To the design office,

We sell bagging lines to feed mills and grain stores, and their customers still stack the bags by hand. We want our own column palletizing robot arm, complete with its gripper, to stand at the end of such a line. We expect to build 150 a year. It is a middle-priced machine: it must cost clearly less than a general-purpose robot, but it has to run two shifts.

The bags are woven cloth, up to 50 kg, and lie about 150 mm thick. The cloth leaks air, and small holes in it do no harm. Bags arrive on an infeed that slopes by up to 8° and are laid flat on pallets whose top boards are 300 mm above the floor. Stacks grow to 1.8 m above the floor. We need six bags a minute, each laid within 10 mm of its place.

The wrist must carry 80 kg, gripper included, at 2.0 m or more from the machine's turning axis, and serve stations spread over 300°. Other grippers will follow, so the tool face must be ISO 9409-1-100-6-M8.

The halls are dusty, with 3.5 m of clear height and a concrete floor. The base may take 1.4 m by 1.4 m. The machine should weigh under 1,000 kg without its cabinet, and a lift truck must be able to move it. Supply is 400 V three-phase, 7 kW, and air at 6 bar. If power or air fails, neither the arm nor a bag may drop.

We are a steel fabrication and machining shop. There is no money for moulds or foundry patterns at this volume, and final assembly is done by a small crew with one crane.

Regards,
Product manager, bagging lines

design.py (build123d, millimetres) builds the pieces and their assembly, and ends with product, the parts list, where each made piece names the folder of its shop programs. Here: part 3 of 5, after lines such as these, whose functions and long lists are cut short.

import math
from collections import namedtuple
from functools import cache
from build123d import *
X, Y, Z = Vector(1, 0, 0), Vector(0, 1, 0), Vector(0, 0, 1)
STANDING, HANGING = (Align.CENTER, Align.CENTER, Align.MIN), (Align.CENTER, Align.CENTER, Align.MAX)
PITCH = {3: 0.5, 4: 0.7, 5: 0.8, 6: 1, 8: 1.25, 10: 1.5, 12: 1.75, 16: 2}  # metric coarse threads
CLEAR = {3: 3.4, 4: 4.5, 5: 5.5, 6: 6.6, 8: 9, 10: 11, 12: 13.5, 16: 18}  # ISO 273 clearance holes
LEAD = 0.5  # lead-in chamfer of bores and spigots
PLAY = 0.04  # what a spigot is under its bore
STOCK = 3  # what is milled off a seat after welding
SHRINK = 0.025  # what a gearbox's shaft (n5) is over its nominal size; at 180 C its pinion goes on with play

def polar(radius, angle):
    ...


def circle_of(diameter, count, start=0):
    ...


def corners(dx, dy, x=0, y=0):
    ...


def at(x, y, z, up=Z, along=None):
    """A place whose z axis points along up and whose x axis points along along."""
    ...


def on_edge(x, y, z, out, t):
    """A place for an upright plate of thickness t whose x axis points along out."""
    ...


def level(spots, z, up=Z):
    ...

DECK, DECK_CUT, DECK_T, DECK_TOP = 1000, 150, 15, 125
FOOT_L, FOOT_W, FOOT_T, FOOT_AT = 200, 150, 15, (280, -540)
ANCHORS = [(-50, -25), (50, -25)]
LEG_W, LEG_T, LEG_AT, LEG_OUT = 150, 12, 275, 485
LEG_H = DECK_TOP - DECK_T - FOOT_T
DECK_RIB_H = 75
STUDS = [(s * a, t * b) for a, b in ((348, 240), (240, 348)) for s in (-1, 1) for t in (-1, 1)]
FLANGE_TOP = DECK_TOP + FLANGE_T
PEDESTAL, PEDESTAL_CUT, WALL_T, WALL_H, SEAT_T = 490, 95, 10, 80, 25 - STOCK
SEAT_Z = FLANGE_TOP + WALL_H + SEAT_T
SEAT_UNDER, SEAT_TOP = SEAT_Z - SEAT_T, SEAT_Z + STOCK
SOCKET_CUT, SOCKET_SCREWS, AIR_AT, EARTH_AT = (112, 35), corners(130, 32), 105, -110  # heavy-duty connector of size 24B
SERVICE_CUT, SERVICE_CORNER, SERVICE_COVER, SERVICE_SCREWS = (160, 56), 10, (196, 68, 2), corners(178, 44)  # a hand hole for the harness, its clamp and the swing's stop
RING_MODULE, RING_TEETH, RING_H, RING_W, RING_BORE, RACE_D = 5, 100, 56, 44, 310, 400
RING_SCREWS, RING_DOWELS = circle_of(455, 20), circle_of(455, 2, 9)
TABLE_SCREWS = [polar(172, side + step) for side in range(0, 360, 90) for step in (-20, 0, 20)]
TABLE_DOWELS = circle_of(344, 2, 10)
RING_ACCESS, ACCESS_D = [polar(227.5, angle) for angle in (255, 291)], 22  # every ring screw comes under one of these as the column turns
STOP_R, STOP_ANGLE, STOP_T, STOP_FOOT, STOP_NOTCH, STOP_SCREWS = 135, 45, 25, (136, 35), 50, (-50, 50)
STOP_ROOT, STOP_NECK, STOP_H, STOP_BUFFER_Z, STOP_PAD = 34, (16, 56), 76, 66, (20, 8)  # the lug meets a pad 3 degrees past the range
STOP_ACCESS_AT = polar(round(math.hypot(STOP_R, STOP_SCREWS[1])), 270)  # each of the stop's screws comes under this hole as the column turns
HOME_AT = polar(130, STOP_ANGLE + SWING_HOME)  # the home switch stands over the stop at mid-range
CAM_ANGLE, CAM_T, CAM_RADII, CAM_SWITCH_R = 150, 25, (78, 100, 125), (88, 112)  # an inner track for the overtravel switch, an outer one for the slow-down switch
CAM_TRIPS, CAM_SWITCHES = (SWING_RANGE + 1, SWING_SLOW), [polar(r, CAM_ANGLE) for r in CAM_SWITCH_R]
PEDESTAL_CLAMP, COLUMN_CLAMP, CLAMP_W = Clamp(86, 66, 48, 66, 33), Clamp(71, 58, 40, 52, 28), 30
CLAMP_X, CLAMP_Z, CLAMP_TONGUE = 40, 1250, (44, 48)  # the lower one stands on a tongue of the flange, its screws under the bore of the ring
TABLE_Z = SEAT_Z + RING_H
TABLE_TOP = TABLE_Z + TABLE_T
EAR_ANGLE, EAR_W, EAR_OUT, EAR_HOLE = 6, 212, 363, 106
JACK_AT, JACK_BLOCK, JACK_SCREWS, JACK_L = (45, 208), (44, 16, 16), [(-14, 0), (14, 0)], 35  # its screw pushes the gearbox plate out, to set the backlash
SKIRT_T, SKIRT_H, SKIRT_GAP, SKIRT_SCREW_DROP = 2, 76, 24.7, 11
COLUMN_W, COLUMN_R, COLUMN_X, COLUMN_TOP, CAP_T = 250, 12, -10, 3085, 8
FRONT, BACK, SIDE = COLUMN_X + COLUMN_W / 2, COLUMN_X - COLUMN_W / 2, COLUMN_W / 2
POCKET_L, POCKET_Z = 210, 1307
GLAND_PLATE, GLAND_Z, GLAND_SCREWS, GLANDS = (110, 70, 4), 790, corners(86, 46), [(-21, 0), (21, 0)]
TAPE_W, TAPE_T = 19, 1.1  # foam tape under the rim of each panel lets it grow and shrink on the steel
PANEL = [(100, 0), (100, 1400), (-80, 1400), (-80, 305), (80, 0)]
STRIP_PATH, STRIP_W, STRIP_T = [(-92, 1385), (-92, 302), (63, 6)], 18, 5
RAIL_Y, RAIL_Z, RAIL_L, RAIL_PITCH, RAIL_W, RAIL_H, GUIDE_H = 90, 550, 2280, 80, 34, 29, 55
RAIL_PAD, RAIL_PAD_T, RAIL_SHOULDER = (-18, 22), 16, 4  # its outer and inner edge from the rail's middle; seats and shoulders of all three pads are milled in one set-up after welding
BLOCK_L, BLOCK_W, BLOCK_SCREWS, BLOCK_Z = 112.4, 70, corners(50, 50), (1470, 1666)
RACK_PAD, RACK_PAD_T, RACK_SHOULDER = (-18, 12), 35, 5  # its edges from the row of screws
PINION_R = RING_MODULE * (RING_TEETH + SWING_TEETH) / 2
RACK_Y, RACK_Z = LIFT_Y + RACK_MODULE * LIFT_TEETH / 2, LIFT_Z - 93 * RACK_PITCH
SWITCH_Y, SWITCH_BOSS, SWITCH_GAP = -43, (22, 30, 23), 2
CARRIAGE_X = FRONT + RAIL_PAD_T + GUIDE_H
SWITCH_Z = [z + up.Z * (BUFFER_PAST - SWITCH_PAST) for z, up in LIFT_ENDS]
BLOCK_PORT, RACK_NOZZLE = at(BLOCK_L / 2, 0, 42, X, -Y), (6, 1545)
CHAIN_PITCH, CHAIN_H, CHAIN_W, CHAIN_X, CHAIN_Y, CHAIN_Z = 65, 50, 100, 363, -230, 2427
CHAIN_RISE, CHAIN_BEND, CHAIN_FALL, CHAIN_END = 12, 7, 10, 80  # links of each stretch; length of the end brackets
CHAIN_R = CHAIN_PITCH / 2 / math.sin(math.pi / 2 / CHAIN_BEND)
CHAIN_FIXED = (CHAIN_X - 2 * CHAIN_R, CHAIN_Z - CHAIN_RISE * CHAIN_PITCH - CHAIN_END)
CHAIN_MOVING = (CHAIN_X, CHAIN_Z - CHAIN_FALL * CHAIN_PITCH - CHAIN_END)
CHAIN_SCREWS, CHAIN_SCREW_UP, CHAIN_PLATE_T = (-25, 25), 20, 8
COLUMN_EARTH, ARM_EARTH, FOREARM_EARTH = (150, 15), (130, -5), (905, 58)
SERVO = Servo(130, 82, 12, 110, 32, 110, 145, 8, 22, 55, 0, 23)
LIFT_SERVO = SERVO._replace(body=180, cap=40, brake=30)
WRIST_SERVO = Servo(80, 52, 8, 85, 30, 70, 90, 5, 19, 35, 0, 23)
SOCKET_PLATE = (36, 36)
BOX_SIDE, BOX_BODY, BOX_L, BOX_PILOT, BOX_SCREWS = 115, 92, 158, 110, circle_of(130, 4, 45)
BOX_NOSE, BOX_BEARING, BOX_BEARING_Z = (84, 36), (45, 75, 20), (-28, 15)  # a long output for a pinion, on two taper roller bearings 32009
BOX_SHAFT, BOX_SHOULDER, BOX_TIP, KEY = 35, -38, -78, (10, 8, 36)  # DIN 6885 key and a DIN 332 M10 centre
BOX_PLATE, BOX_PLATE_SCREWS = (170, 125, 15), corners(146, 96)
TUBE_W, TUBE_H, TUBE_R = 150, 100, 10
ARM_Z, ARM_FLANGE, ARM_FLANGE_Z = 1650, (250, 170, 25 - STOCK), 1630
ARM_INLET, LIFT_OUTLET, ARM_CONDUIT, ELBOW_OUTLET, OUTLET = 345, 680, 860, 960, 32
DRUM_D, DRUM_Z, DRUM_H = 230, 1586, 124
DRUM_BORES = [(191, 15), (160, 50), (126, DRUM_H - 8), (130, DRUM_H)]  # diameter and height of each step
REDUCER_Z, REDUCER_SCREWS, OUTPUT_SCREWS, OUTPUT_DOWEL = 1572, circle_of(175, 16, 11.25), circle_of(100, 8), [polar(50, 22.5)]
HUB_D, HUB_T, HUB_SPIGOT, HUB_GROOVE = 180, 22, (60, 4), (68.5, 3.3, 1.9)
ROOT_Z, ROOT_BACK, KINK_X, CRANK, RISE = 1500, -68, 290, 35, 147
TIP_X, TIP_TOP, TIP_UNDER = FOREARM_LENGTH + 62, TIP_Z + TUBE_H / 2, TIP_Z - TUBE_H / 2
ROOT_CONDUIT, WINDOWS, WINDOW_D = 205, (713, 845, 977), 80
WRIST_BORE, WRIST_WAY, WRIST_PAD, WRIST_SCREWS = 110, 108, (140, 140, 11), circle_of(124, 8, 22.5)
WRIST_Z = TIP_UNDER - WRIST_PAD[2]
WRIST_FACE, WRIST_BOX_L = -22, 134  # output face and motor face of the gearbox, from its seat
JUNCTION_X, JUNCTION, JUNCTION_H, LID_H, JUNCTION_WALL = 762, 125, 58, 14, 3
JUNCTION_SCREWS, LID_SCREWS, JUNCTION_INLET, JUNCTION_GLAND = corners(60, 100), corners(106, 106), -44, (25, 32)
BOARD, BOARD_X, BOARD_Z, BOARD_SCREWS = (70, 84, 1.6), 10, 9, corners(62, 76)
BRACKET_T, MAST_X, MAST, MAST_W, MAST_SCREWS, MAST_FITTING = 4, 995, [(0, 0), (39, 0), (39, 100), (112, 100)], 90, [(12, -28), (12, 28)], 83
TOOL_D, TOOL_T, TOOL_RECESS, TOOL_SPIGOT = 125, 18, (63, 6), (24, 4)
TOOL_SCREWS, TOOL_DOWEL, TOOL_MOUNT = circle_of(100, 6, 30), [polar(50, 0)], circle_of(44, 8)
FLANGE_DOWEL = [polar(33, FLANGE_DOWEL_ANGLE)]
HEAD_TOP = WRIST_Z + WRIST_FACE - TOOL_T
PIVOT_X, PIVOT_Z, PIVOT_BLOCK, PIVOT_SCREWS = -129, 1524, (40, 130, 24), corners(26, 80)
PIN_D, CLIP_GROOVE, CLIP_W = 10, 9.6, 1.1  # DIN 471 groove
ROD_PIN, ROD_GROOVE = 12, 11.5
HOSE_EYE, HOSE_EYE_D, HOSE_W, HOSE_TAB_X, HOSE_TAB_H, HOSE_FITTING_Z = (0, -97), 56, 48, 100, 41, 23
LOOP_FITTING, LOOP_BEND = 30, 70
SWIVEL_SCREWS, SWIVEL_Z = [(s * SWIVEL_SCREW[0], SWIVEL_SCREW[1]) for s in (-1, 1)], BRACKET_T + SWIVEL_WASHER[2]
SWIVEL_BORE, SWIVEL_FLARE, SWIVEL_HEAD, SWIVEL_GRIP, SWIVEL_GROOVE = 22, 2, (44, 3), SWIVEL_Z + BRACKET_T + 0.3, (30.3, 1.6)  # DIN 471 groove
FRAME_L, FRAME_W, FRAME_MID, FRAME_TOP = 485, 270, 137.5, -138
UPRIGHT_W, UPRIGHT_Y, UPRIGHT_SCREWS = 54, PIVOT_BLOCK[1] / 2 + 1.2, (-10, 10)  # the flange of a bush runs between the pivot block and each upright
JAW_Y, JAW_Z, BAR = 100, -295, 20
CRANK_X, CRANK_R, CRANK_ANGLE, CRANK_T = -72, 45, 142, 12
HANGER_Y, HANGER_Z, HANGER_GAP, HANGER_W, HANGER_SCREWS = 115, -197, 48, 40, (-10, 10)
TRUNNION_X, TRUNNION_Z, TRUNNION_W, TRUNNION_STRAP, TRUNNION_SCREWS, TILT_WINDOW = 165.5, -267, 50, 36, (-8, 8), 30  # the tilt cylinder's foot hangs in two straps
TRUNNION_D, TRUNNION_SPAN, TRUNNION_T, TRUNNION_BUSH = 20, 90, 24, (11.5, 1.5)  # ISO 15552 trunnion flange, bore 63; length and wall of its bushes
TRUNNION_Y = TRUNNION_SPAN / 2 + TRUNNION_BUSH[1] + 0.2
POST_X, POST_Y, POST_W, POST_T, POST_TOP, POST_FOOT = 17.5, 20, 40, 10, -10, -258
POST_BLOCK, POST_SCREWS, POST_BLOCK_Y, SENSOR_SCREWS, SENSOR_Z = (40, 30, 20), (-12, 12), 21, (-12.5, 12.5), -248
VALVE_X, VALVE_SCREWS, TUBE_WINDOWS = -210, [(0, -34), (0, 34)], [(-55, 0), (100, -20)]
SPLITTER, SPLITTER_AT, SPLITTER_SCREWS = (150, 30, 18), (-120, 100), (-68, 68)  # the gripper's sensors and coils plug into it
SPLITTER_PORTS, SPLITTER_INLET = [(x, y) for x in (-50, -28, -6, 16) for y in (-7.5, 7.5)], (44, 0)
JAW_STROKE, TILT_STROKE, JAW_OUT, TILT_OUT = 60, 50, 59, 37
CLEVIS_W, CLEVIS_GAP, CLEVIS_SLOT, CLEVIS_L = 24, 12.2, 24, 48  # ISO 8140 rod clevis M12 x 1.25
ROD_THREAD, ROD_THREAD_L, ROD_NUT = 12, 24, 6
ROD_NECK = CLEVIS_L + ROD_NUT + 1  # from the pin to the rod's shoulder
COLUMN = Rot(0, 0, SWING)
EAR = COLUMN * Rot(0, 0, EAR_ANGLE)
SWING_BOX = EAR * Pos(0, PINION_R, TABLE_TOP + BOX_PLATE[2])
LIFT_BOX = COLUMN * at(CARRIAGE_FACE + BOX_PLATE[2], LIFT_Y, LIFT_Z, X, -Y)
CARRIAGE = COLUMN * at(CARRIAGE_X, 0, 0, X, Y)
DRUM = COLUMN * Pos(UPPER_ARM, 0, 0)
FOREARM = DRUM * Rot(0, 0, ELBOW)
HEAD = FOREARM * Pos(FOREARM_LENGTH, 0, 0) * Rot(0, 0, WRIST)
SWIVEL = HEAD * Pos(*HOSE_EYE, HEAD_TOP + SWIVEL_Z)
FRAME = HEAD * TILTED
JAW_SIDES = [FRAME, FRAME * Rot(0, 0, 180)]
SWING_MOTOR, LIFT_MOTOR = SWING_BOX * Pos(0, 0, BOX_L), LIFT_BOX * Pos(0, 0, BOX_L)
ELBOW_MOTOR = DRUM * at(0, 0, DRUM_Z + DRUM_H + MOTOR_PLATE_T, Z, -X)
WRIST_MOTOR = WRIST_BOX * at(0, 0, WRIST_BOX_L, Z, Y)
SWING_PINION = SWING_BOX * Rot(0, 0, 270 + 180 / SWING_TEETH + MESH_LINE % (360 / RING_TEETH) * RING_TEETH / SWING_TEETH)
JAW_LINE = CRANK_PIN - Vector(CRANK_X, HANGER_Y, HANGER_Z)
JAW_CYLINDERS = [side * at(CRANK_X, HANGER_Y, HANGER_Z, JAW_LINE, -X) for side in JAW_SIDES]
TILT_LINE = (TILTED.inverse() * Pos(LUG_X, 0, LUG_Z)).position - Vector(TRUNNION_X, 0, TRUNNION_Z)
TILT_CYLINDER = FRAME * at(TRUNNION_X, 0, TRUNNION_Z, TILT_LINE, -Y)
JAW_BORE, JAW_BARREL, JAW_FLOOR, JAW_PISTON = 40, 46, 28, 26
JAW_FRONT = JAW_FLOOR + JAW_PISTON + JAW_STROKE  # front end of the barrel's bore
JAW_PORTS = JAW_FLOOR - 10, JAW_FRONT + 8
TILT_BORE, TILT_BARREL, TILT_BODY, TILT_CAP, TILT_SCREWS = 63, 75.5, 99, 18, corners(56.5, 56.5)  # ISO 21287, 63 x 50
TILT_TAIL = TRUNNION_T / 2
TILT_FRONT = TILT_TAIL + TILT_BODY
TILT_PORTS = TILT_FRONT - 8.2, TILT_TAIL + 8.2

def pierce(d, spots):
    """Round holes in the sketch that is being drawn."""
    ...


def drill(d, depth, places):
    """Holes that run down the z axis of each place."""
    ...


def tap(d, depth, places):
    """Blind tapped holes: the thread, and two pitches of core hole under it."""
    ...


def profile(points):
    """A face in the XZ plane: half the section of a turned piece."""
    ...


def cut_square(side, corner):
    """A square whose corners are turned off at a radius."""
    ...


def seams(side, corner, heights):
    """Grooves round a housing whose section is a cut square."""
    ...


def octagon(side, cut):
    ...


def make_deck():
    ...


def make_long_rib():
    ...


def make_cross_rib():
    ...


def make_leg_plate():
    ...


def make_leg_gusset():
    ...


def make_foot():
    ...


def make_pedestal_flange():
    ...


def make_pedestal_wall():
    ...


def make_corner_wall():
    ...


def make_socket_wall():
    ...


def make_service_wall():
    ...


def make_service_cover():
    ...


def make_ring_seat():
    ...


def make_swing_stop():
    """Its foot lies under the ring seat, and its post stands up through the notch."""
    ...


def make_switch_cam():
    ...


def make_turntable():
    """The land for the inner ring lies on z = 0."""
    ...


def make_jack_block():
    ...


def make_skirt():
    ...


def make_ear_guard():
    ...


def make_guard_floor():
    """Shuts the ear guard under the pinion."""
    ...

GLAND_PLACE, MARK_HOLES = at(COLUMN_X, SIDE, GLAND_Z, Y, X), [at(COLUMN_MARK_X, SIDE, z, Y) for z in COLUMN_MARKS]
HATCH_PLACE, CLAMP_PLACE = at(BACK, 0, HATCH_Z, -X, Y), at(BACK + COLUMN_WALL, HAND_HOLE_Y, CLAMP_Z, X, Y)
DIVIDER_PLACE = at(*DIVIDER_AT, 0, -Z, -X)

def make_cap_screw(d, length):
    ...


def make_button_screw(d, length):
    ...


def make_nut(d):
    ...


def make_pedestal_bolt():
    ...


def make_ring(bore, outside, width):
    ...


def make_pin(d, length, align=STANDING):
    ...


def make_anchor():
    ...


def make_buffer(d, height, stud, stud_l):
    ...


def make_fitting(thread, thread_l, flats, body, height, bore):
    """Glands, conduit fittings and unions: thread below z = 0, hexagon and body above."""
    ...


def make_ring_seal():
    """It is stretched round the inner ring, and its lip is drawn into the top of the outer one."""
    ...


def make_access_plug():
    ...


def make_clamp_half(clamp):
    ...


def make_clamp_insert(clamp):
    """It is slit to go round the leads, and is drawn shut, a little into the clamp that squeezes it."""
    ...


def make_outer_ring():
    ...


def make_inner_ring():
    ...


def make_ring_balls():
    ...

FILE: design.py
def chain_pins():
    rise = [(CHAIN_FIXED[0], CHAIN_Z - k * CHAIN_PITCH) for k in range(CHAIN_RISE, 0, -1)]
    bend = [(CHAIN_X - CHAIN_R + x, CHAIN_Z + z) for x, z in (polar(CHAIN_R, 180 - 180 * k / CHAIN_BEND) for k in range(CHAIN_BEND + 1))]
    fall = [(CHAIN_X, CHAIN_Z - k * CHAIN_PITCH) for k in range(1, CHAIN_FALL + 1)]
    return [Vector(x, 0, z) for x, z in rise + bend + fall]


CHAIN_HOLES = [at(CHAIN_H / 2, y, CHAIN_SCREW_UP, X) for y in CHAIN_SCREWS]


def make_chain_end():
    cheek = CHAIN_W / 2 - 11.5
    with BuildPart() as bracket:
        with Locations(*[(0, s * cheek, 0) for s in (-1, 1)]):
            Box(CHAIN_H, 8, CHAIN_END + 12, align=STANDING)
        with Locations((CHAIN_H / 2 - 3.5, 0, 0)):
            Box(7, 2 * cheek, 2 * CHAIN_SCREW_UP, align=STANDING)
        drill(CLEAR[6], 7, CHAIN_HOLES)
    return bracket.part


def make_cable_chain():
    def link(inset):
        with BuildPart() as part:
            with BuildSketch(*[Plane.XY.offset(s * (CHAIN_W / 2 - inset - 3) - 3) for s in (-1, 1)]):
                SlotCenterToCenter(CHAIN_PITCH, CHAIN_H - inset / 5)
            extrude(amount=6)
            with Locations((0, CHAIN_H / 2 - 4, 0), (0, 4 - CHAIN_H / 2, 0)):
                Box(20, 5, CHAIN_W - 2 * inset - 4)  # cross bars
        return part.part

    pins, links = chain_pins(), (link(0), link(5))
    with BuildPart() as chain:
        add([at(*(a + b) / 2, Y, b - a) * links[k % 2] for k, (a, b) in enumerate(zip(pins, pins[1:]))])
        with Locations(*[at(p.X, s * (CHAIN_W / 2 - 3), p.Z, Y) for p in pins for s in (-1, 1)]):
            Cylinder(10, 9)
    return chain.part


def make_panel_tape():
    with BuildPart() as tape:
        with BuildSketch() as rim:
            Polygon(*PANEL, align=None)
            offset(amount=-1, kind=Kind.INTERSECTION)
            add(offset(rim.sketch, amount=-TAPE_W, kind=Kind.INTERSECTION, mode=Mode.PRIVATE), mode=Mode.SUBTRACT)
        extrude(amount=TAPE_T)
    return tape.part


def make_light_strip():
    path = Wire.make_polygon(STRIP_PATH, close=False)
    with BuildPart() as strip:
        with BuildSketch():
            add(Face(path.offset_2d(STRIP_W / 2)))
            add(Face(path.offset_2d(STRIP_W / 6)), mode=Mode.SUBTRACT)
        extrude(amount=STRIP_T, dir=Z)
    return strip.part


# ---- Servos: the flange lies on z = 0, the shaft points down, the sockets point along +x
def servo_bearing_size(m):
    return m.shaft + 3, round(0.4 * m.side + 4), round(0.1 * m.side)


def servo_bearings(m):
    return Pos(0, 0, 0), Pos(0, 0, m.body - servo_bearing_size(m)[2])


def servo_sockets(m):
    """Where the power and the encoder plug begin."""
    return at(m.side / 2 + 4, 0, m.body - 20, X), at(0.36 * m.side + 6, 0, m.body + m.cap / 2, X)


@cache
def make_servo_housing(m):
    _, seat, wall_t = servo_bearing_size(m)
    screws = circle_of(m.circle, 4, 45)
    with BuildPart() as housing:
        extrude(cut_square(m.side, m.corner), amount=m.body)
        seams(m.side, m.corner, {m.flange + 4, m.body - 16, m.body - 16 - 2 * m.brake})
        Cylinder((m.pilot - PLAY) / 2, m.flange / 2, align=HANGING)
        with BuildSketch(Plane.XY.offset(m.flange)):
            with PolarLocations(m.circle / 2 + m.screw, 4, 45):
                SlotCenterToCenter(2 * m.screw, 2 * m.screw)  # room for the screws and their driver
        extrude(amount=m.body, mode=Mode.SUBTRACT)
        with BuildSketch(Plane.XY.offset(m.flange + 8)):
            with PolarLocations(m.side / 2, 3, 90, 270):
                with GridLocations(1, m.side / 8, 1, 4):
                    Rectangle(5, m.side / 20)  # cooling grooves
        extrude(amount=m.body - m.flange - 28, mode=Mode.SUBTRACT)
        drill(m.side - 20, m.body - 2 * wall_t, [at(0, 0, m.body - wall_t)])
        drill(seat, m.body + m.flange, [at(0, 0, m.body)])
        drill(CLEAR[m.screw], m.flange, level(screws, m.flange))
        with Locations(servo_sockets(m)[0]):
            Cylinder(m.socket / 2, 20)
            with Locations((0, 0, -2)):
                Box(*SOCKET_PLATE, 3, align=HANGING)
                with GridLocations(SOCKET_PLATE[0] - 8, SOCKET_PLATE[1] - 8, 2, 2):
                    Cylinder(2.75, 3)  # the socket's four screws
    return housing.part


def servo_stack(m):
    """Where the stator begins, and its length."""
    wall_t = servo_bearing_size(m)[2]
    return wall_t + 4, m.body - 2 * wall_t - 8 - m.brake


@cache
def make_servo_rotor(m):
    journal, core, (low, length) = servo_bearing_size(m)[0] / 2 - 0.02, 0.26 * m.side, servo_stack(m)
    shaft = m.shaft / 2 - 0.01
    with BuildPart() as rotor:
        revolve(profile([(0, -m.shaft_l), (shaft - LEAD, -m.shaft_l), (shaft, LEAD - m.shaft_l), (shaft, -2), (journal, -2), (journal, low), (core, low), (core, low + length), (journal, low + length),
                         (journal, m.body), (5, m.body), (5, m.body + 6), (m.side / 6, m.body + 6), (m.side / 6, m.body + 8), (0, m.body + 8)]), Axis.Z)  # the encoder's code disc on top
        with Locations((0, 0, 4 - m.shaft_l)):
            Box(m.shaft / 2 + 2.5, 5.96, m.shaft_l / 2, align=(Align.MIN, Align.CENTER, Align.MIN))  # key
        drill(6, 18, [at(0, 0, -m.shaft_l, -Z)])
    return rotor.part


def make_servo_stator(m):
    return make_ring(0.52 * m.side + 1, m.side - 20, servo_stack(m)[1])


@cache
def make_encoder_cover(m):
    r = 0.36 * m.side
    with BuildPart() as cover:
        revolve(profile([(r, 0), (r, m.cap - 4), (r - 4, m.cap), (0, m.cap), (0, m.cap - 3), (r - 5, m.cap - 3), (r - 3, m.cap - 5), (r - 3, 0)]), Axis.Z)
        with Locations(Pos(0, 0, -m.body) * servo_sockets(m)[1] * Pos(0, 0, 10)):
            Cylinder(8.5, 18, align=HANGING)
        with Locations(*level(circle_of(2 * r - 18, 4, 45), m.cap)):
            Cylinder(2.75, 2.4)  # its four screws
    return cover.part


@cache
def make_encoder(m):
    r = 0.36 * m.side - 5
    with BuildPart() as encoder:
        revolve(profile([(r, 0), (r, 11), (0, 11), (0, 9.4), (r - 3, 9.4), (r - 3, 0)]), Axis.Z)  # circuit board on its ring
        with Locations((0, 0, 11)):
            Box(r, r / 2, 3, align=STANDING)
    return encoder.part


@cache
def make_plug(thread):
    r = thread / 2
    with BuildPart() as plug:
        revolve(profile([(0, 10), (r, 10), (r, 0), (r + 2.5, 0), (r + 2.5, 14), (r + 1, 15), (r + 1, 1.3 * thread), (r - 2, 1.6 * thread), (0, 1.6 * thread)]), Axis.Z)
    return plug.part


# ---- Gearboxes: the seat lies on z = 0, the output points down
def keyed_bore(m, face):
    """Bore and keyway for the shaft of a servo whose flange stands at face."""
    drill(m.shaft, m.shaft_l, [at(0, 0, face)])
    with Locations((0, 0, face)):
        Box(m.shaft / 2 + 2.8, 6, m.shaft_l - 2, align=(Align.MIN, Align.CENTER, Align.MAX), mode=Mode.SUBTRACT)


def motor_seat(m, face):
    drill(m.pilot, m.flange / 2 + 1, [at(0, 0, face)])
    drill(m.screw, 2 * m.screw, level(circle_of(m.circle, 4, 45), face))


@cache
def make_gearbox_housing():
    with BuildPart() as housing:
        extrude(cut_square(BOX_SIDE, 76), amount=BOX_BODY)
        seams(BOX_SIDE, 76, [62])
        Cylinder((BOX_PILOT - PLAY) / 2, 10, align=HANGING)
        Cylinder(BOX_NOSE[0] / 2, BOX_NOSE[1], align=HANGING)
        with BuildSketch(Plane.XY.offset(14)):
            with PolarLocations(73, 4, 45):
                SlotCenterToCenter(16, 16)
        extrude(amount=44, mode=Mode.SUBTRACT)
        drill(8, 14, level(BOX_SCREWS, 14))
        drill(96, BOX_BODY - 36, [at(0, 0, BOX_BODY)])  # the ring gear
        drill(BOX_BEARING[1], 2 * BOX_BODY, [at(0, 0, BOX_BODY)])
    return housing.part


@cache
def make_gearbox_adapter():
    with BuildPart() as adapter:
        sections = [(BOX_BODY, BOX_SIDE + 2, 77), (BOX_BODY + 24, BOX_SIDE + 2, 77), (BOX_BODY + 38, SERVO.side, SERVO.corner), (BOX_L, SERVO.side, SERVO.corner)]
        loft([Pos(0, 0, z) * cut_square(side, corner) for z, side, corner in sections], ruled=True)
        drill(62, BOX_L, [at(0, 0, BOX_L)])
        plugs = [at(s * SERVO.side / 2, 0, BOX_L - 19, s * X) for s in (-1, 1)]  # over the screw that clamps the motor's shaft
        drill(16, 1.5, plugs)
        drill(6, 5, plugs)
        motor_seat(SERVO, BOX_L)
    return adapter.part


@cache
def make_gearbox_output():
    r, journal = (BOX_SHAFT + SHRINK) / 2, BOX_BEARING[0] / 2 - 0.02
    with BuildPart() as shaft:
        revolve(profile([(0, BOX_TIP), (r - 1, BOX_TIP), (r, BOX_TIP + 1), (r, BOX_SHOULDER), (journal, BOX_SHOULDER), (journal, 37), (42, 37), (42, 45), (0, 45)]), Axis.Z)
        with BuildSketch(Plane.YZ.offset(BOX_SHAFT / 2 - 5)):
            with Locations((0, (BOX_SHOULDER + BOX_TIP) / 2)):
                SlotOverall(KEY[2] + 0.02, KEY[0], rotation=90)
        extrude(amount=KEY[1], mode=Mode.SUBTRACT)
        tap(10, 22, [at(0, 0, BOX_TIP, -Z)])
    return shaft.part


@cache
def make_planets(ring_d, sun_d, stages):
    """Three planets a stage at their pitch diameters, with their pins and cage."""
    planet = (ring_d - sun_d) / 2 - 0.6
    spots = circle_of((ring_d + sun_d) / 2, 3)
    with BuildPart() as planets:
        for k in range(stages):
            with Locations(*level(spots, 23 * k)):
                Cylinder(6, 20, align=STANDING)
            with Locations(*level(spots, 23 * k + 1)):
                Cylinder(planet / 2, 17, align=STANDING)
            with Locations((0, 0, 23 * k + 19)):
                add(make_ring(sun_d + 4, ring_d - 10, 4))
    return planets.part


@cache
def make_sun_gear(m, sun_d, sun_z, bearing_z, bearing_w, face):
    """The sun gear with its hub, which a bearing locates between two collars."""
    low, high, top = bearing_z - 0.02, bearing_z + bearing_w + 0.02, face - m.flange / 2 - 1.5
    with BuildPart() as shaft:
        revolve(profile([(0, sun_z), (sun_d / 2, sun_z), (sun_d / 2, low - 3), (22, low - 3), (22, low), (19.98, low), (19.98, high), (22, high), (22, top), (0, top)]), Axis.Z)
        keyed_bore(m, face)
    return shaft.part


INPUT_GEAR_END = -101  # from the motor's flange


def make_input_gear():
    with BuildPart() as shaft:
        revolve(profile([(CLEAR[6] / 2, INPUT_GEAR_END), (9.8, INPUT_GEAR_END), (9.8, -73), (18.5, -73), (19.98, -70), (19.98, -7.5), (CLEAR[6] / 2, -7.5)]), Axis.Z)
        keyed_bore(SERVO, 0)
    return shaft.part


def make_reducer_case():
    r = (DRUM_BORES[1][0] - PLAY) / 2
    with BuildPart() as case:
        revolve(profile([(66, 3), (78, 3), (78, 5), (95, 5), (95, 29), (r, 29), (r, 63), (72, 63), (72, 46), (66, 46), (66, 22), (72, 22), (72, 8), (66, 8)]), Axis.Z)
        drill(CLEAR[8], 24, level(REDUCER_SCREWS, 29))
        drill(13.6, 9, level(REDUCER_SCREWS, 5, -Z))
    return case.part


POSTS, CRANKS = circle_of(80, 3), circle_of(72, 3, 60)

def make_reducer_output():
    with BuildPart() as carrier:
        Cylinder(57.98, 22, align=STANDING)
        with Locations(*level(POSTS, 22)):
            Cylinder(13, 24, align=STANDING)
        with Locations((0, 0, 46)):
            add(make_ring(30, 115.96, 15))
        drill(20, 15, level(CRANKS, 61))
        drill(HUB_SPIGOT[0], HUB_SPIGOT[1] + 1, [at(0, 0, 0, -Z)])
        drill(10, 20, level(OUTPUT_SCREWS, 0, -Z))
        drill(8, 11, level(OUTPUT_DOWEL, 0, -Z))
        drill(8, 22, [at(0, 0, 22)])  # grease way
    return carrier.part


@cache
def make_cycloid_disc():
    with BuildPart() as disc:
        with BuildSketch():
            Circle(65.5)
            pierce(30, [(0, 0), *POSTS])
            pierce(26, CRANKS)
        extrude(amount=11)
    return disc.part


@cache
def make_reducer_crank():
    with BuildPart() as crank:
        revolve(profile([(0, 22), (12.98, 22), (12.98, 45.8), (9.98, 45.8), (9.98, 64), (26, 64), (26, 72), (0, 72)]), Axis.Z)  # with its spur gear
    return crank.part


def make_wrist_housing():
    r = (WRIST_BORE - PLAY) / 2
    with BuildPart() as housing:
        revolve(profile([(44, -17), (55, -17), (55, -8), (69, -8), (69, 0), (r, 0), (r, 10), (52, 10), (52, 90), (44, 90)]), Axis.Z)
        drill(CLEAR[6], 8, level(WRIST_SCREWS, 0))
    return housing.part


def make_wrist_adapter():
    with BuildPart() as adapter:
        extrude(Pos(0, 0, 90) * cut_square(WRIST_SERVO.side + 4, 52), amount=WRIST_BOX_L - 90)
        drill(52, WRIST_BOX_L, [at(0, 0, WRIST_BOX_L)])
        motor_seat(WRIST_SERVO, WRIST_BOX_L)
    return adapter.part


def make_wrist_output():
    with BuildPart() as flange:
        revolve(profile([(0, WRIST_FACE), (39.98, WRIST_FACE), (39.98, -10), (29.98, -10), (29.98, 28), (40, 28), (40, 38), (0, 38)]), Axis.Z)
        drill(TOOL_SPIGOT[0], TOOL_SPIGOT[1] + 1, [at(0, 0, WRIST_FACE, -Z)])
        drill(6, 13, level(TOOL_MOUNT, WRIST_FACE, -Z))
        drill(6, 7, level(FLANGE_DOWEL, WRIST_FACE, -Z))
    return flange.part


# ---- Electrics
def make_base_socket():
    with BuildPart() as socket:
        with BuildSketch():
            RectangleRounded(140, 44, 4)
            pierce(CLEAR[4], SOCKET_SCREWS)
        extrude(amount=5)
        with BuildSketch():
            RectangleRounded(118, 43, 6)
        extrude(amount=28)
        with BuildSketch():
            RectangleRounded(SOCKET_CUT[0] - 2, SOCKET_CUT[1] - 2, 5)
        extrude(amount=-WALL_T - 8)
        with BuildSketch(Plane.XY.offset(28)):
            RectangleRounded(110, 35, 3)
            with Locations((53, 15)):
                Rectangle(6, 6, mode=Mode.SUBTRACT)  # key
        extrude(amount=-10, mode=Mode.SUBTRACT)
        drill(3, 8, [at(12 * i, 9 * j, 18) for i in range(-4, 5) for j in (-1, 0, 1)])
        with Locations(*[at(s * 40, t * 24, 16, t * Y) for s in (-1, 1) for t in (-1, 1)]):
            Cylinder(3.5, 6)  # pins for the locking levers
    return socket.part


@cache
def make_proximity_switch():
    with BuildPart() as switch:
        revolve(profile([(0, 0), (5.5, 0), (6, 0.5), (6, 55), (4, 55), (3, 62), (0, 62)]), Axis.Z)
    return switch.part


def make_earth_lug():
    with BuildPart() as lug:
        with BuildSketch():
            Circle(5)
            Rectangle(14, 5, align=(Align.MIN, Align.CENTER))
            pierce(5.3, [(0, 0)])
        extrude(amount=1)
        with Locations(at(9, 0, 3.2, X)):
            Cylinder(3, 8, align=STANDING)
    return lug.part


def make_junction_box():
    inside = JUNCTION - 2 * JUNCTION_WALL
    bosses = [(BOARD_X + x, y) for x, y in BOARD_SCREWS]
    with BuildPart() as box:
        with BuildSketch():
            RectangleRounded(JUNCTION, JUNCTION, 7)
        extrude(amount=JUNCTION_H)
        with BuildSketch(Plane.XY.offset(JUNCTION_WALL)):
            RectangleRounded(inside, inside, 4)
            with Locations(*LID_SCREWS):
                Rectangle(14, 14, mode=Mode.SUBTRACT)
        extrude(amount=JUNCTION_H, mode=Mode.SUBTRACT)
        with Locations(*level(bosses, BOARD_Z)):
            Cylinder(3.5, BOARD_Z - 1, align=HANGING)
        drill(3, 7, level(bosses, BOARD_Z))
        drill(4, 12, level(LID_SCREWS, JUNCTION_H))
        drill(CLEAR[4], JUNCTION_WALL, level(JUNCTION_SCREWS, JUNCTION_WALL))
        drill(16.5, JUNCTION_WALL, [at(JUNCTION_INLET, 0, JUNCTION_WALL)])
        drill(16, JUNCTION_WALL, [at(JUNCTION / 2, *JUNCTION_GLAND, X)])
        drill(20, 2, [at(JUNCTION / 2, -JUNCTION_GLAND[0], JUNCTION_GLAND[1], X)])  # knock-out
    return box.part


def make_junction_lid():
    with BuildPart() as lid:
        with BuildSketch():
            RectangleRounded(JUNCTION + 2, JUNCTION + 2, 8)
        extrude(amount=LID_H)
        fillet(lid.edges().group_by(Axis.Z)[-1], 2)
        with BuildSketch():
            add(octagon(JUNCTION - 2 * JUNCTION_WALL, 24))
        extrude(amount=LID_H - JUNCTION_WALL, mode=Mode.SUBTRACT)
        with PolarLocations(JUNCTION / 2 + 2.5, 4):
            with Locations((0, 0, 4)):
                Box(4, 12, 16)  # clips
        drill(CLEAR[4], LID_H, level(LID_SCREWS, LID_H))
        drill(8, 6, level(LID_SCREWS, LID_H))
    return lid.part


def make_splitter():
    length, width, height = SPLITTER
    with BuildPart() as box:
        with BuildSketch():
            RectangleRounded(length, width, 4)
        extrude(amount=height)
        drill(8, 8, level(SPLITTER_PORTS, height))
        drill(12, 8, level([SPLITTER_INLET], height))
        drill(CLEAR[4], height, [at(x, 0, height) for x in SPLITTER_SCREWS])
    return box.part


@cache
def make_sensor_plug(thread):
    r = thread / 2
    with BuildPart() as plug:
        revolve(profile([(0, -6), (r, -6), (r, 0), (r + 1, 0), (r + 1, thread), (r + 0.5, thread), (r + 0.5, 2 * thread), (r - 1, 3 * thread), (0, 3 * thread)]), Axis.Z)
    return plug.part


def make_load_sensor():
    with BuildPart() as sensor:
        with BuildSketch():
            with Locations((0, -6)):
                RectangleRounded(33, 24, 2)
            pierce(CLEAR[3], [(x, 0) for x in SENSOR_SCREWS])
        extrude(amount=12)
        drill(7, 1, [at(x, -18, 6, -Y) for x in (-5, 5)])  # lenses
    return sensor.part


# ---- Pneumatics: each cylinder has its pivot on the x axis, its rod along +z and its ports toward +y
PORT = 9.73  # G1/8
VALVE_PORTS, VALVE_TOP, VALVE_INLET = [(x, y) for y in (-21.5, -8.5, 15) for x in (-10, 10)], 66, (12, -92, 14)
COIL_PLUGS, COIL_TOP, PILOT_Z = corners(96, 30), 72, 22
JAW_REED, TILT_REED = JAW_FRONT - 16, TILT_TAIL + 24


def make_valve_island():
    with BuildPart() as island:
        Box(56, 80, 24, align=STANDING)  # manifold
        with Locations(*level([(0, -15), (0, 15)], 24)):
            Box(64, 20, 28, align=STANDING)  # spools
            Box(124, 22, 22, align=STANDING)  # coils
        with Locations(*level(COIL_PLUGS, COIL_TOP)):
            Box(24, 18, 26, align=HANGING)  # plugs
        with Locations(*level(VALVE_PORTS, VALVE_TOP)):
            Cylinder(6, 15, align=HANGING)
        with Locations(at(-10, -39, VALVE_INLET[2], -Y)):
            Cylinder(7, 53, align=STANDING)
        with Locations(at(*VALVE_INLET, X)):
            Cylinder(9, 32, align=HANGING)
        with Locations(*[at(x, 39, 12, Y) for x in (-17, 17)]):
            Cylinder(6, 16, align=STANDING)  # silencers
        drill(CLEAR[5], 24, level(VALVE_SCREWS, 24))
    return island.part


@cache
def make_flow_control():
    """A banjo whose tube leaves along x, with a second port for the pilot line of a check valve."""
    r, height = 7, 28
    with BuildPart() as valve:
        revolve(profile([(0, -5), (PORT / 2, -5), (PORT / 2, 0), (r, 0), (r, height), (3, height), (3, height + 4), (5, height + 4), (5, height + 8), (0, height + 8)]), Axis.Z)
        with Locations(at(0, 0, 9, X)):
            Cylinder(5.5, 20, align=STANDING)
        with Locations(at(0, 0, PILOT_Z, X)):
            Cylinder(4, 16, align=STANDING)
    return valve.part


@cache
def make_jaw_cylinder():
    r, bore, cap, nose = JAW_BARREL / 2, JAW_BORE / 2, JAW_FRONT + 18, JAW_FRONT + 30
    with BuildPart() as barrel:
        revolve(profile([(0, -16), (r - 1, -16), (r, -15), (r, JAW_FLOOR - 1), (r - 2, JAW_FLOOR - 1), (r - 2, JAW_FRONT - 2), (r, JAW_FRONT - 2), (r, cap), (15, cap), (15, nose), (8.05, nose), (8.05, JAW_FRONT),
                         (bore, JAW_FRONT), (bore, JAW_FLOOR), (0, JAW_FLOOR)]), Axis.Z)
        drill(PIN_D, JAW_BARREL, [at(r, 0, 0, X)])
        drill(PORT, 7, [at(0, r, z, Y) for z in JAW_PORTS])
        with Locations((0, 1 - r, JAW_REED)):
            Box(8, 10, 22)  # reed switch
    return barrel.part


def piston_rod(bore, low, piston, pin):
    """A piston and its rod of 16; the thread ends in the clevis whose pin stands at pin."""
    r, neck, tip = bore / 2 - 0.1, pin - ROD_NECK, pin - ROD_NECK + ROD_THREAD_L
    with BuildPart() as part:
        revolve(profile([(0, low), (r, low), (r, low + piston), (8, low + piston), (8, neck), (ROD_THREAD / 2, neck), (ROD_THREAD / 2, tip), (0, tip)]), Axis.Z)
    return part.part


@cache
def make_jaw_rod():
    return piston_rod(JAW_BORE, JAW_FLOOR + 0.1 + JAW_OUT, JAW_PISTON - 0.2, JAW_LINE.length)


def make_tilt_cylinder():
    half = TILT_BARREL / 2
    with BuildPart() as barrel:
        with BuildSketch(Plane.XY.offset(TILT_TAIL)):
            RectangleRounded(TILT_BARREL, TILT_BARREL, 5)
            with PolarLocations(half, 3, 180, 270):
                with GridLocations(1, 32, 1, 2):
                    Rectangle(8, 5, mode=Mode.SUBTRACT)  # grooves for sensors
            pierce(6.8, TILT_SCREWS)
        extrude(amount=TILT_BODY)
        drill(8, TILT_CAP, level(TILT_SCREWS, TILT_TAIL, -Z))
        drill(TILT_BORE, TILT_BODY - 2 * TILT_CAP, [at(0, 0, TILT_FRONT - TILT_CAP)])
        drill(16.1, TILT_CAP, [at(0, 0, TILT_FRONT)])
        drill(PORT, 7, [at(0, half, z, Y) for z in TILT_PORTS])
        with Locations((-16, 2 - half, TILT_REED)):
            Box(6, 6, 22)  # reed switch
    return barrel.part


def make_trunnion_flange():
    with BuildPart() as flange:
        Box(TRUNNION_SPAN, TILT_BARREL - 1, TRUNNION_T)
        with Locations(at(0, 0, 0, X)):
            Cylinder(TRUNNION_D / 2 - 0.02, TRUNNION_SPAN + 2 * TRUNNION_D)
        drill(CLEAR[8], TRUNNION_T, level(TILT_SCREWS, TILT_TAIL))
        drill(14, 9, level(TILT_SCREWS, -TILT_TAIL, -Z))
    return flange.part


def make_tilt_rod():
    return piston_rod(TILT_BORE, TILT_TAIL + TILT_CAP + 0.1 + TILT_OUT, TILT_BODY - 2 * TILT_CAP - 0.2 - TILT_STROKE, TILT_LINE.length)


def make_clevis():
    with BuildPart() as clevis:
        with Locations(at(0, 0, 0, X)):
            Cylinder(CLEVIS_W / 2, CLEVIS_W)
        Box(CLEVIS_W, CLEVIS_W, CLEVIS_SLOT + 6, align=HANGING)
        Cylinder(10, CLEVIS_L, align=HANGING)
        with BuildSketch(Plane.XY.offset(-CLEVIS_L)):
            RegularPolygon(9.5, 6, major_radius=False)  # lock nut
        extrude(amount=-ROD_NUT)
        Box(CLEVIS_GAP, CLEVIS_W, 2 * CLEVIS_SLOT, mode=Mode.SUBTRACT)
        drill(ROD_THREAD, CLEVIS_L + ROD_NUT - CLEVIS_SLOT, [at(0, 0, -CLEVIS_SLOT)])
        drill(ROD_PIN, CLEVIS_W, [at(CLEVIS_W / 2, 0, 0, X)])
    return clevis.part


# ---- Putting it together
Copy = namedtuple("Copy", "name body place middle")
COPIES = {}
JAWS = ("near", "far")


def put(name, body, shape, *places):
    """Copies of a piece at their places; it notes the body that carries each."""
    known, middle = COPIES.setdefault(name, []), Pos(shape.bounding_box(optimal=False).center())
    for k, place in enumerate(places):
        carrier = body if isinstance(body, str) else body[k * len(body) // len(places)]
        known.append(Copy(f"{name}-{len(known) + 1}", carrier, place, (place * middle).position))
    return [place * shape for place in places]


def on(frames, places):
    """Each of the places in each of the frames."""
    return [frame * place for frame in (frames if isinstance(frames, list) else [frames]) for place in places]


def raised(places, height):
    return [place * Pos(0, 0, height) for place in places]


def turns(*angles):
    return [Rot(0, 0, angle) for angle in angles]


def xyz(vector):
    return [round(v, 10) for v in vector]


def direction(place, way=Z):
    return xyz((place * Pos(way)).position - place.position)


def copies(piece):
    """All copies of a piece, or those of ("Piece", first, last)."""
    return COPIES[piece] if isinstance(piece, str) else COPIES[piece[0]][piece[1] - 1 : piece[-1]]


def names(*pieces):
    return [copy.name for piece in pieces for copy in copies(piece)]


def join(how, piece, *others):
    """Each copy of a piece is joined to the nearest copy of each of the others."""
    return [[copy.name, min(copies(other), key=lambda c: (c.middle - copy.middle).length).name, how] for other in others for copy in copies(piece)]


def fit(piece, way=Z, travel=80):
    """Steps that bring the copies of a piece in along a direction of their own."""
    ways = {}
    for copy in copies(piece):
        ways.setdefault(tuple(round(v, 6) for v in direction(copy.place, way)), []).append(copy.name)
    return [{"put": found, "from": list(source), "travel": travel} for source, found in ways.items()]


def fits(*pieces):
    return [step for piece in pieces for step in fit(piece)]


def unit(pieces, way=Z, travel=200):
    """The parts of a bought unit go in together."""
    return [{"put": names(*pieces), "from": direction(copies(pieces[0])[0].place, way), "travel": travel}]


def group(name, steps, frame, way, travel):
    return [{"group": name, "steps": steps}, {"put": ["@" + name], "from": direction(frame, way), "travel": travel}]


def threads(d, depth, places, pitch=None, male=False):
    return [{"male": male, "d": d, "pitch": pitch or PITCH[d], "from": xyz(p.position), "to": xyz((p * Pos(0, 0, -depth)).position)} for p in places]


def stud(d, length, pitch=None, z=0):
    return threads(d, length, [Pos(0, 0, z)], pitch, male=True)


def made(material, finish, *pieces):
    return {name: {"folder": name.lower().replace(" ", "_"), "material": material, "finish": finish} for name in pieces}


def bought(what, parts):
    """The parts of one bought thing: material, finish, grams and, if it has any, threads."""
    return {name: {"bought": what, **dict(zip(("material", "finish", "grams", "threads"), data))} for name, data in parts.items()}


def standard(finish, **sizes):
    return {name.replace("_", " "): {"bought": size, "finish": finish} for name, size in sizes.items()}


def joint(name, kind, parent, child, place, way=Z, **more):
    return {"name": name, "type": kind, "on": parent, "moves": child, "at": xyz(place.position), "axis": direction(place, way), **more}


def way(body, frame, *points):
    return [(body, (frame * Pos(*p)).position) for p in points]


def headings(path):
    return [(b[1] - a[1]).normalized() for a, b in zip([path[0], *path], [*path[1:], path[-1]])]


def beside(path, distance, angle):
    """A strand of a bundle: it keeps its place beside the path."""
    ahead = headings(path)
    side, strand = ahead[0].cross(Z if abs(ahead[0].Z) < 0.9 else X).rotate(Axis((0, 0, 0), ahead[0]), angle), []
    for (body, point), heading in zip(path, ahead):
        side = (side - heading * side.dot(heading)).normalized()
        strand.append((body, point + side * distance))
    return strand


def cable(d, finish, path):
    return {"d": d, "finish": finish, "through": [[body, xyz(point), xyz(heading)] for (body, point), heading in zip(path, headings(path))]}


def bend_from(body, fitting, toward):
    """The wrist's conduit leaves a fitting in an arc of three diameters and a little more."""
    arc = [polar(LOOP_BEND, angle) for angle in range(0, 81, 16)]
    return way(body, fitting, *[toward * (LOOP_BEND - x) + Z * (LOOP_FITTING + z) for x, z in arc])


def into_plug(body, motor, m, k):
    """The last stretch of a lead, into the power plug (0) or the encoder plug (1) of a servo."""
    length = 1.6 * (m.socket, 17)[k]
    return way(body, motor * servo_sockets(m)[k], (0, 0, length + 25), (0, 0, length))


if __name__ == "__main__":
    SIDES, ORIGIN = turns(0, 90, 180, 270), Pos(0, 0, 0)
    FEET = on(SIDES, [Pos(s * FOOT_AT[0], FOOT_AT[1], 0) for s in (-1, 1)])
    RIBS = [at(0, s * LEG_AT + LEG_T / 2, DECK_TOP - DECK_T - DECK_RIB_H / 2, -Y, X) for s in (-1, 1)]
    WALLS = on(SIDES, [Pos(0, (PEDESTAL - WALL_T) / 2, FLANGE_TOP + WALL_H / 2)])
    CORNERS = on(turns(45, 135, 225, 315), [Pos(0, (PEDESTAL - PEDESTAL_CUT) / math.sqrt(2) - WALL_T / 2, FLANGE_TOP + WALL_H / 2)])
    SOCKET, AIR_INLET, SERVICE_FACE = WALLS[3] * at(0, WALL_T / 2, 0, Y, X), WALLS[3] * at(AIR_AT, WALL_T / 2, 0, Y), WALLS[0] * at(0, WALL_T / 2, 0, Y, X)
    STOP, TABLE_FACE = Rot(0, 0, STOP_ANGLE) * Pos(STOP_R, 0, SEAT_UNDER), COLUMN * Pos(0, 0, TABLE_TOP)
    SWING_SWITCHES = on(COLUMN, level([HOME_AT], SEAT_UNDER + STOP_H + SWITCH_GAP) + level(CAM_SWITCHES, SEAT_TOP + CAM_T + SWITCH_GAP))
    JACK = EAR * Pos(*JACK_AT, TABLE_TOP)
    LOWER_CLAMP, UPPER_CLAMP, HATCH_FACE = at(CLAMP_X, 0, FLANGE_TOP, Z, Y), COLUMN * CLAMP_PLACE, COLUMN * HATCH_PLACE
    RAILS = [COLUMN * at(FRONT + RAIL_PAD_T, s * RAIL_Y, RAIL_Z, X, Z) for s in (-1, 1)]
    RACK = COLUMN * at(FRONT + RACK_PAD_T, RACK_Y, RACK_Z, X, Z)
    BLOCKS = on(RAILS, [Pos(z - RAIL_Z, 0, 0) * turn for z, turn in zip(BLOCK_Z, turns(0, 180))])
    LIFT_SWITCHES = [COLUMN * at(CARRIAGE_X - SWITCH_GAP, SWITCH_Y, z, -X) for z in SWITCH_Z]
    BOSSES = [COLUMN * at(FRONT, SWITCH_Y, z, X, Y) for z in SWITCH_Z]
    POCKETS = on(COLUMN * Pos(COLUMN_X, 0, POCKET_Z), on(turns(0, 180), [Pos(0, SIDE + TUBE_W / 2, 0)]))
    CHAIN_ENDS = [COLUMN * at(x, CHAIN_Y, z, Z, out) for (x, z), out in ((CHAIN_FIXED, -X), (CHAIN_MOVING, X))]
    CHAIN_ANCHOR, CHAIN_BRACKET = (COLUMN * at(x, 0, z, -X, -Y) for x, z in ((CHAIN_FIXED[0] - CHAIN_H / 2, CHAIN_FIXED[1]), (CHAIN_X + CHAIN_H / 2 + CHAIN_PLATE_T, CHAIN_MOVING[1])))
    EARTHED = "base", "column", "arm", "forearm"
    EARTHS = [WALLS[3] * at(EARTH_AT, -WALL_T / 2, 0, -Y, X), CHAIN_ANCHOR * at(*COLUMN_EARTH, 0, -Z, -Y), CHAIN_BRACKET * at(*ARM_EARTH, CHAIN_PLATE_T, Z, -Y), FOREARM * at(*FOREARM_EARTH, TIP_TOP, Z, -Y)]
    GLAND_FACE = COLUMN * GLAND_PLACE * Pos(0, 0, GLAND_PLATE[2])
    BOXES, PINIONS, DRIVEN = [SWING_BOX, LIFT_BOX], [SWING_PINION, LIFT_BOX], ("column", "arm")
    PINION_BODIES, MOTORS, ROTORS = ("swing pinion", "lift pinion"), [SWING_MOTOR, ELBOW_MOTOR], ("swing rotor", "elbow rotor")
    SERVOS, PLUGGED = [(SWING_MOTOR, SERVO), (ELBOW_MOTOR, SERVO), (LIFT_MOTOR, LIFT_SERVO), (WRIST_MOTOR, WRIST_SERVO)], ("column", "arm", "arm", "forearm")
    REDUCER, OUTPUT, DRUM_FOOT = DRUM * Pos(0, 0, REDUCER_Z), FOREARM * Pos(0, 0, REDUCER_Z), DRUM * Pos(0, 0, DRUM_Z)
    DRUM_TOP, WRIST_OUTPUT = DRUM_FOOT * Pos(0, 0, DRUM_H), HEAD * Pos(0, 0, WRIST_Z)
    INCLINE = FOREARM * Pos(KINK_X, 0, ROOT_Z) * Rot(0, -CRANK, 0)
    MAST_FOOT, HEAD_FACE = FOREARM * at(MAST_X, 0, TIP_TOP, Z, -X), HEAD * Pos(0, 0, HEAD_TOP)
    CONDUIT_ENDS = [COLUMN * Pos(ARM_CONDUIT, 0, ARM_Z + TUBE_H / 2), FOREARM * at(ROOT_CONDUIT, 0, ROOT_Z + TUBE_H / 2, Z, Y)]
    LOOP_ENDS = [MAST_FOOT * Pos(MAST_FITTING, 0, MAST[-1][1] + BRACKET_T), SWIVEL * at(HOSE_TAB_X, 0, HOSE_FITTING_Z, X, Y)]
    PIVOT = HEAD * at(PIVOT_X, 0, PIVOT_Z, Y)
    UPRIGHTS = [FRAME * at(-FRAME_MID, s * UPRIGHT_Y, 0, s * Y, -s * X) for s in (-1, 1)]
    TRUNNIONS = [FRAME * at(TRUNNION_X, s * TRUNNION_Y, TRUNNION_Z, s * Y, -s * X) for s in (-1, 1)]
    BARS = on(JAW_SIDES, [Pos(0, -JAW_Y, JAW_Z)])
    POST, VALVES = FRAME * at(POST_X, POST_Y, 0, -Y, X), FRAME * Pos(VALVE_X, 0, FRAME_TOP)
    JAW_EYES, TILT_EYE = raised(JAW_CYLINDERS, JAW_LINE.length), TILT_CYLINDER * Pos(0, 0, TILT_LINE.length)
    JAW_BODIES, BARRELS, RODS = ([f"{side} {part}" for side in JAWS] for part in ("jaw", "cylinder", "rod"))
    HANGER_GRIP, CLEVIS_GRIP = HANGER_GAP + 2 * BRACKET_T + 0.2, CLEVIS_W + 0.2
    HEELS, SPLITTER_FOOT = on(UPRIGHTS, [Pos(0, FRAME_TOP, 0)]), FRAME * Pos(*SPLITTER_AT, FRAME_TOP)
    GREASE_DIVIDER, NOZZLE = CARRIAGE * DIVIDER_PLACE, CARRIAGE * at(*RACK_NOZZLE, 0, -Z, Y)
    UNIONS = [block * BLOCK_PORT * turn for block, turn in zip(BLOCKS, turns(0, 180, 180, 0))]
    HANGER_PINS = on(JAW_SIDES, [at(CRANK_X - HANGER_GAP / 2 - BRACKET_T, HANGER_Y, HANGER_Z, -X)])
    CLEVIS_PINS = on([*JAW_EYES, TILT_EYE], [at(CLEVIS_W / 2, 0, 0, X)])
    THROTTLES = on(JAW_CYLINDERS, [at(0, JAW_BARREL / 2, z, Y, -X) for z in JAW_PORTS]) + on(TILT_CYLINDER, [at(0, TILT_BARREL / 2, z, Y, X) for z in TILT_PORTS])
    CYLINDERS, SWIVEL_TOP = [*BARRELS, "tilt cylinder"], SWIVEL * Pos(0, 0, SWIVEL_GRIP - SWIVEL_Z - 0.05)
    cap, button = make_cap_screw, make_button_screw

    def halves(place, clamp):
        return [place, place * at(0, 0, clamp.height, -Z, X)]

    def insert_in(place, clamp):
        return place * at(0, 0, clamp.height / 2, Y, Z)

    def clamp_screws(place, clamp):
        return [place * Pos(s * clamp.screws / 2, 0, clamp.height) for s in (-1, 1)]

    assembly = Compound(children=[
        *put("Deck", "base", make_deck(), Pos(0, 0, DECK_TOP - DECK_T)),  # Deck
        *put("Long rib", "base", make_long_rib(), *RIBS),  # Long rib
        *put("Cross rib", "base", make_cross_rib(), *on(SIDES[1], RIBS)),  # Cross rib
        *put("Leg plate", "base", make_leg_plate(), *on(SIDES, [at(s * LEG_AT, LEG_T - LEG_OUT, FOOT_T + LEG_H / 2, -Y, X) for s in (-1, 1)])),  # Leg plate
        *put("Leg gusset", "base", make_leg_gusset(), *on(SIDES, [on_edge(s * LEG_AT, -LEG_OUT, FOOT_T, -Y, LEG_T) for s in (-1, 1)])),  # Leg gusset
        *put("Foot", "base", make_foot(), *FEET),  # Foot
        *put("Floor anchor", "base", make_anchor(), *on(FEET, level(ANCHORS, 0))),  # Floor anchor
        *put("Pedestal bolt", "base", make_pedestal_bolt(), *level(STUDS, DECK_TOP - DECK_T, -Z)),  # Pedestal bolt
        *put("Pedestal washer", "base", make_ring(17, 30, 3), *level(STUDS, FLANGE_TOP)),  # Pedestal washer
        *put("Pedestal nut", "base", make_nut(16), *level(STUDS, FLANGE_TOP + 3)),  # Pedestal nut
        *put("Pedestal flange", "base", make_pedestal_flange(), Pos(0, 0, DECK_TOP)),  # Pedestal flange
        *put("Pedestal wall", "base", make_pedestal_wall(), *WALLS[1:3]),  # Pedestal wall
        *put("Service wall", "base", make_service_wall(), WALLS[0]),  # Service wall
        *put("Service cover", "base", make_service_cover(), SERVICE_FACE),  # Service cover
        *put("Service screw", "base", button(5, 10), *on(SERVICE_FACE, level(SERVICE_SCREWS, SERVICE_COVER[2]))),  # Service screw
        *put("Socket wall", "base", make_socket_wall(), WALLS[3]),  # Socket wall
        *put("Corner wall", "base", make_corner_wall(), *CORNERS),  # Corner wall
        *put("Ring seat", "base", make_ring_seat(), Pos(0, 0, SEAT_UNDER)),  # Ring seat
        *put("Switch cam", "base", make_switch_cam(), Rot(0, 0, CAM_ANGLE) * Pos(0, 0, SEAT_TOP)),  # Switch cam
        *put("Pedestal clamp", "base", make_clamp_half(PEDESTAL_CLAMP), *halves(LOWER_CLAMP, PEDESTAL_CLAMP)),  # Pedestal clamp
        *put("Pedestal clamp insert", "base", make_clamp_insert(PEDESTAL_CLAMP), insert_in(LOWER_CLAMP, PEDESTAL_CLAMP)),  # Pedestal clamp insert
        *put("Pedestal clamp screw", "base", cap(6, 75), *clamp_screws(LOWER_CLAMP, PEDESTAL_CLAMP)),  # Pedestal clamp screw
        *put("Base socket", "base", make_base_socket(), SOCKET),  # Base socket
        *put("Socket screw", "base", cap(4, 12), *on(SOCKET, level(SOCKET_SCREWS, 5))),  # Socket screw
        *put("Air union", "base", make_fitting(20, WALL_T, 24, 20, 25, 10), AIR_INLET),  # Air union
        *put("Swing stop", "base", make_swing_stop(), STOP * on_edge(0, 0, 0, Y, STOP_T)),  # Swing stop
        *put("Stop screw", "base", cap(12, 50), *[STOP * Pos(0, y, SEAT_T + STOCK) for y in STOP_SCREWS]),  # Stop screw
        *put("Swing buffer", "base", make_buffer(*STOP_PAD, 6, 7), *[STOP * at(0, s * STOP_NECK[0] / 2, STOP_BUFFER_Z, s * Y) for s in (-1, 1)]),  # Swing buffer
        *put("Earth lug", EARTHED, make_earth_lug(), *EARTHS),  # Earth lug
        *put("Earth lock washer", EARTHED, make_ring(5.3, 10, 0.6), *raised(EARTHS, 1)),  # Earth lock washer
        *put("Earth screw", EARTHED, cap(5, 8), *raised(EARTHS, 1.6)),  # Earth screw
        *put("Ring dowel", "base", make_pin(10, 24), *level(RING_DOWELS, SEAT_Z - 12)),  # Ring dowel
        *put("Outer ring", "base", make_outer_ring(), Pos(0, 0, SEAT_Z)),  # Outer ring
        *put("Ring balls", "base", make_ring_balls(), Pos(0, 0, SEAT_Z + RING_H / 2)),  # Ring balls
        *put("Ring seal", "base", make_ring_seal(), Pos(0, 0, SEAT_Z + RING_W)),  # Ring seal
        *put("Ring screw", "base", cap(12, 50), *level(RING_SCREWS, SEAT_Z + RING_W - 13)),  # Ring screw

        *put("Inner ring", "column", make_inner_ring(), COLUMN * Pos(0, 0, SEAT_Z)),  # Inner ring
        *put("Table dowel", "column", make_pin(10, 24), *on(COLUMN, level(TABLE_DOWELS, TABLE_Z - 12))),  # Table dowel
        *put("Turntable", "column", make_turntable(), COLUMN * Pos(0, 0, TABLE_Z)),  # Turntable
        *put("Table washer", "column", make_ring(13, 24, 2.5), *on(COLUMN, level(TABLE_SCREWS, TABLE_TOP))),  # Table washer
        *put("Table screw", "column", cap(12, 45), *on(COLUMN, level(TABLE_SCREWS, TABLE_TOP + 2.5))),  # Table screw
        *put("Stop lug screw", "column", cap(16, 20), COLUMN * at(*polar(STOP_R, STOP_ANGLE), TABLE_Z, -Z)),  # Stop lug screw

        *put("Proximity switch", "column", make_proximity_switch(), *LIFT_SWITCHES, *SWING_SWITCHES),  # Proximity switch
        *put("Switch nut", "column", make_nut(12), *raised(BOSSES, SWITCH_BOSS[2]), *on(TABLE_FACE, level([HOME_AT, *CAM_SWITCHES], 0))),  # Switch nut
        *put("Access plug", "column", make_access_plug(), *on(TABLE_FACE, level([*RING_ACCESS, STOP_ACCESS_AT], 0))),  # Access plug
        *put("Jack block", "column", make_jack_block(), JACK),  # Jack block
        *put("Jack block screw", "column", cap(6, 30), *on(JACK, level(JACK_SCREWS, JACK_BLOCK[2]))),  # Jack block screw
        *put("Jack screw", "column", cap(8, JACK_L), JACK * at(0, PINION_R - BOX_PLATE[1] / 2 - JACK_L - JACK_AT[1], JACK_BLOCK[2] / 2, -Y)),  # Jack screw
        *put("Skirt", "column", make_skirt(), EAR * Pos(0, 0, TABLE_TOP - SKIRT_H)),  # Skirt
        *put("Ear guard", "column", make_ear_guard(), EAR * at(0, EAR_OUT + SKIRT_T, TABLE_TOP - SKIRT_H / 2, -Y, X)),  # Ear guard
        *put("Guard floor", "column", make_guard_floor(), EAR * Pos(0, 0, TABLE_TOP - SKIRT_H)),  # Guard floor
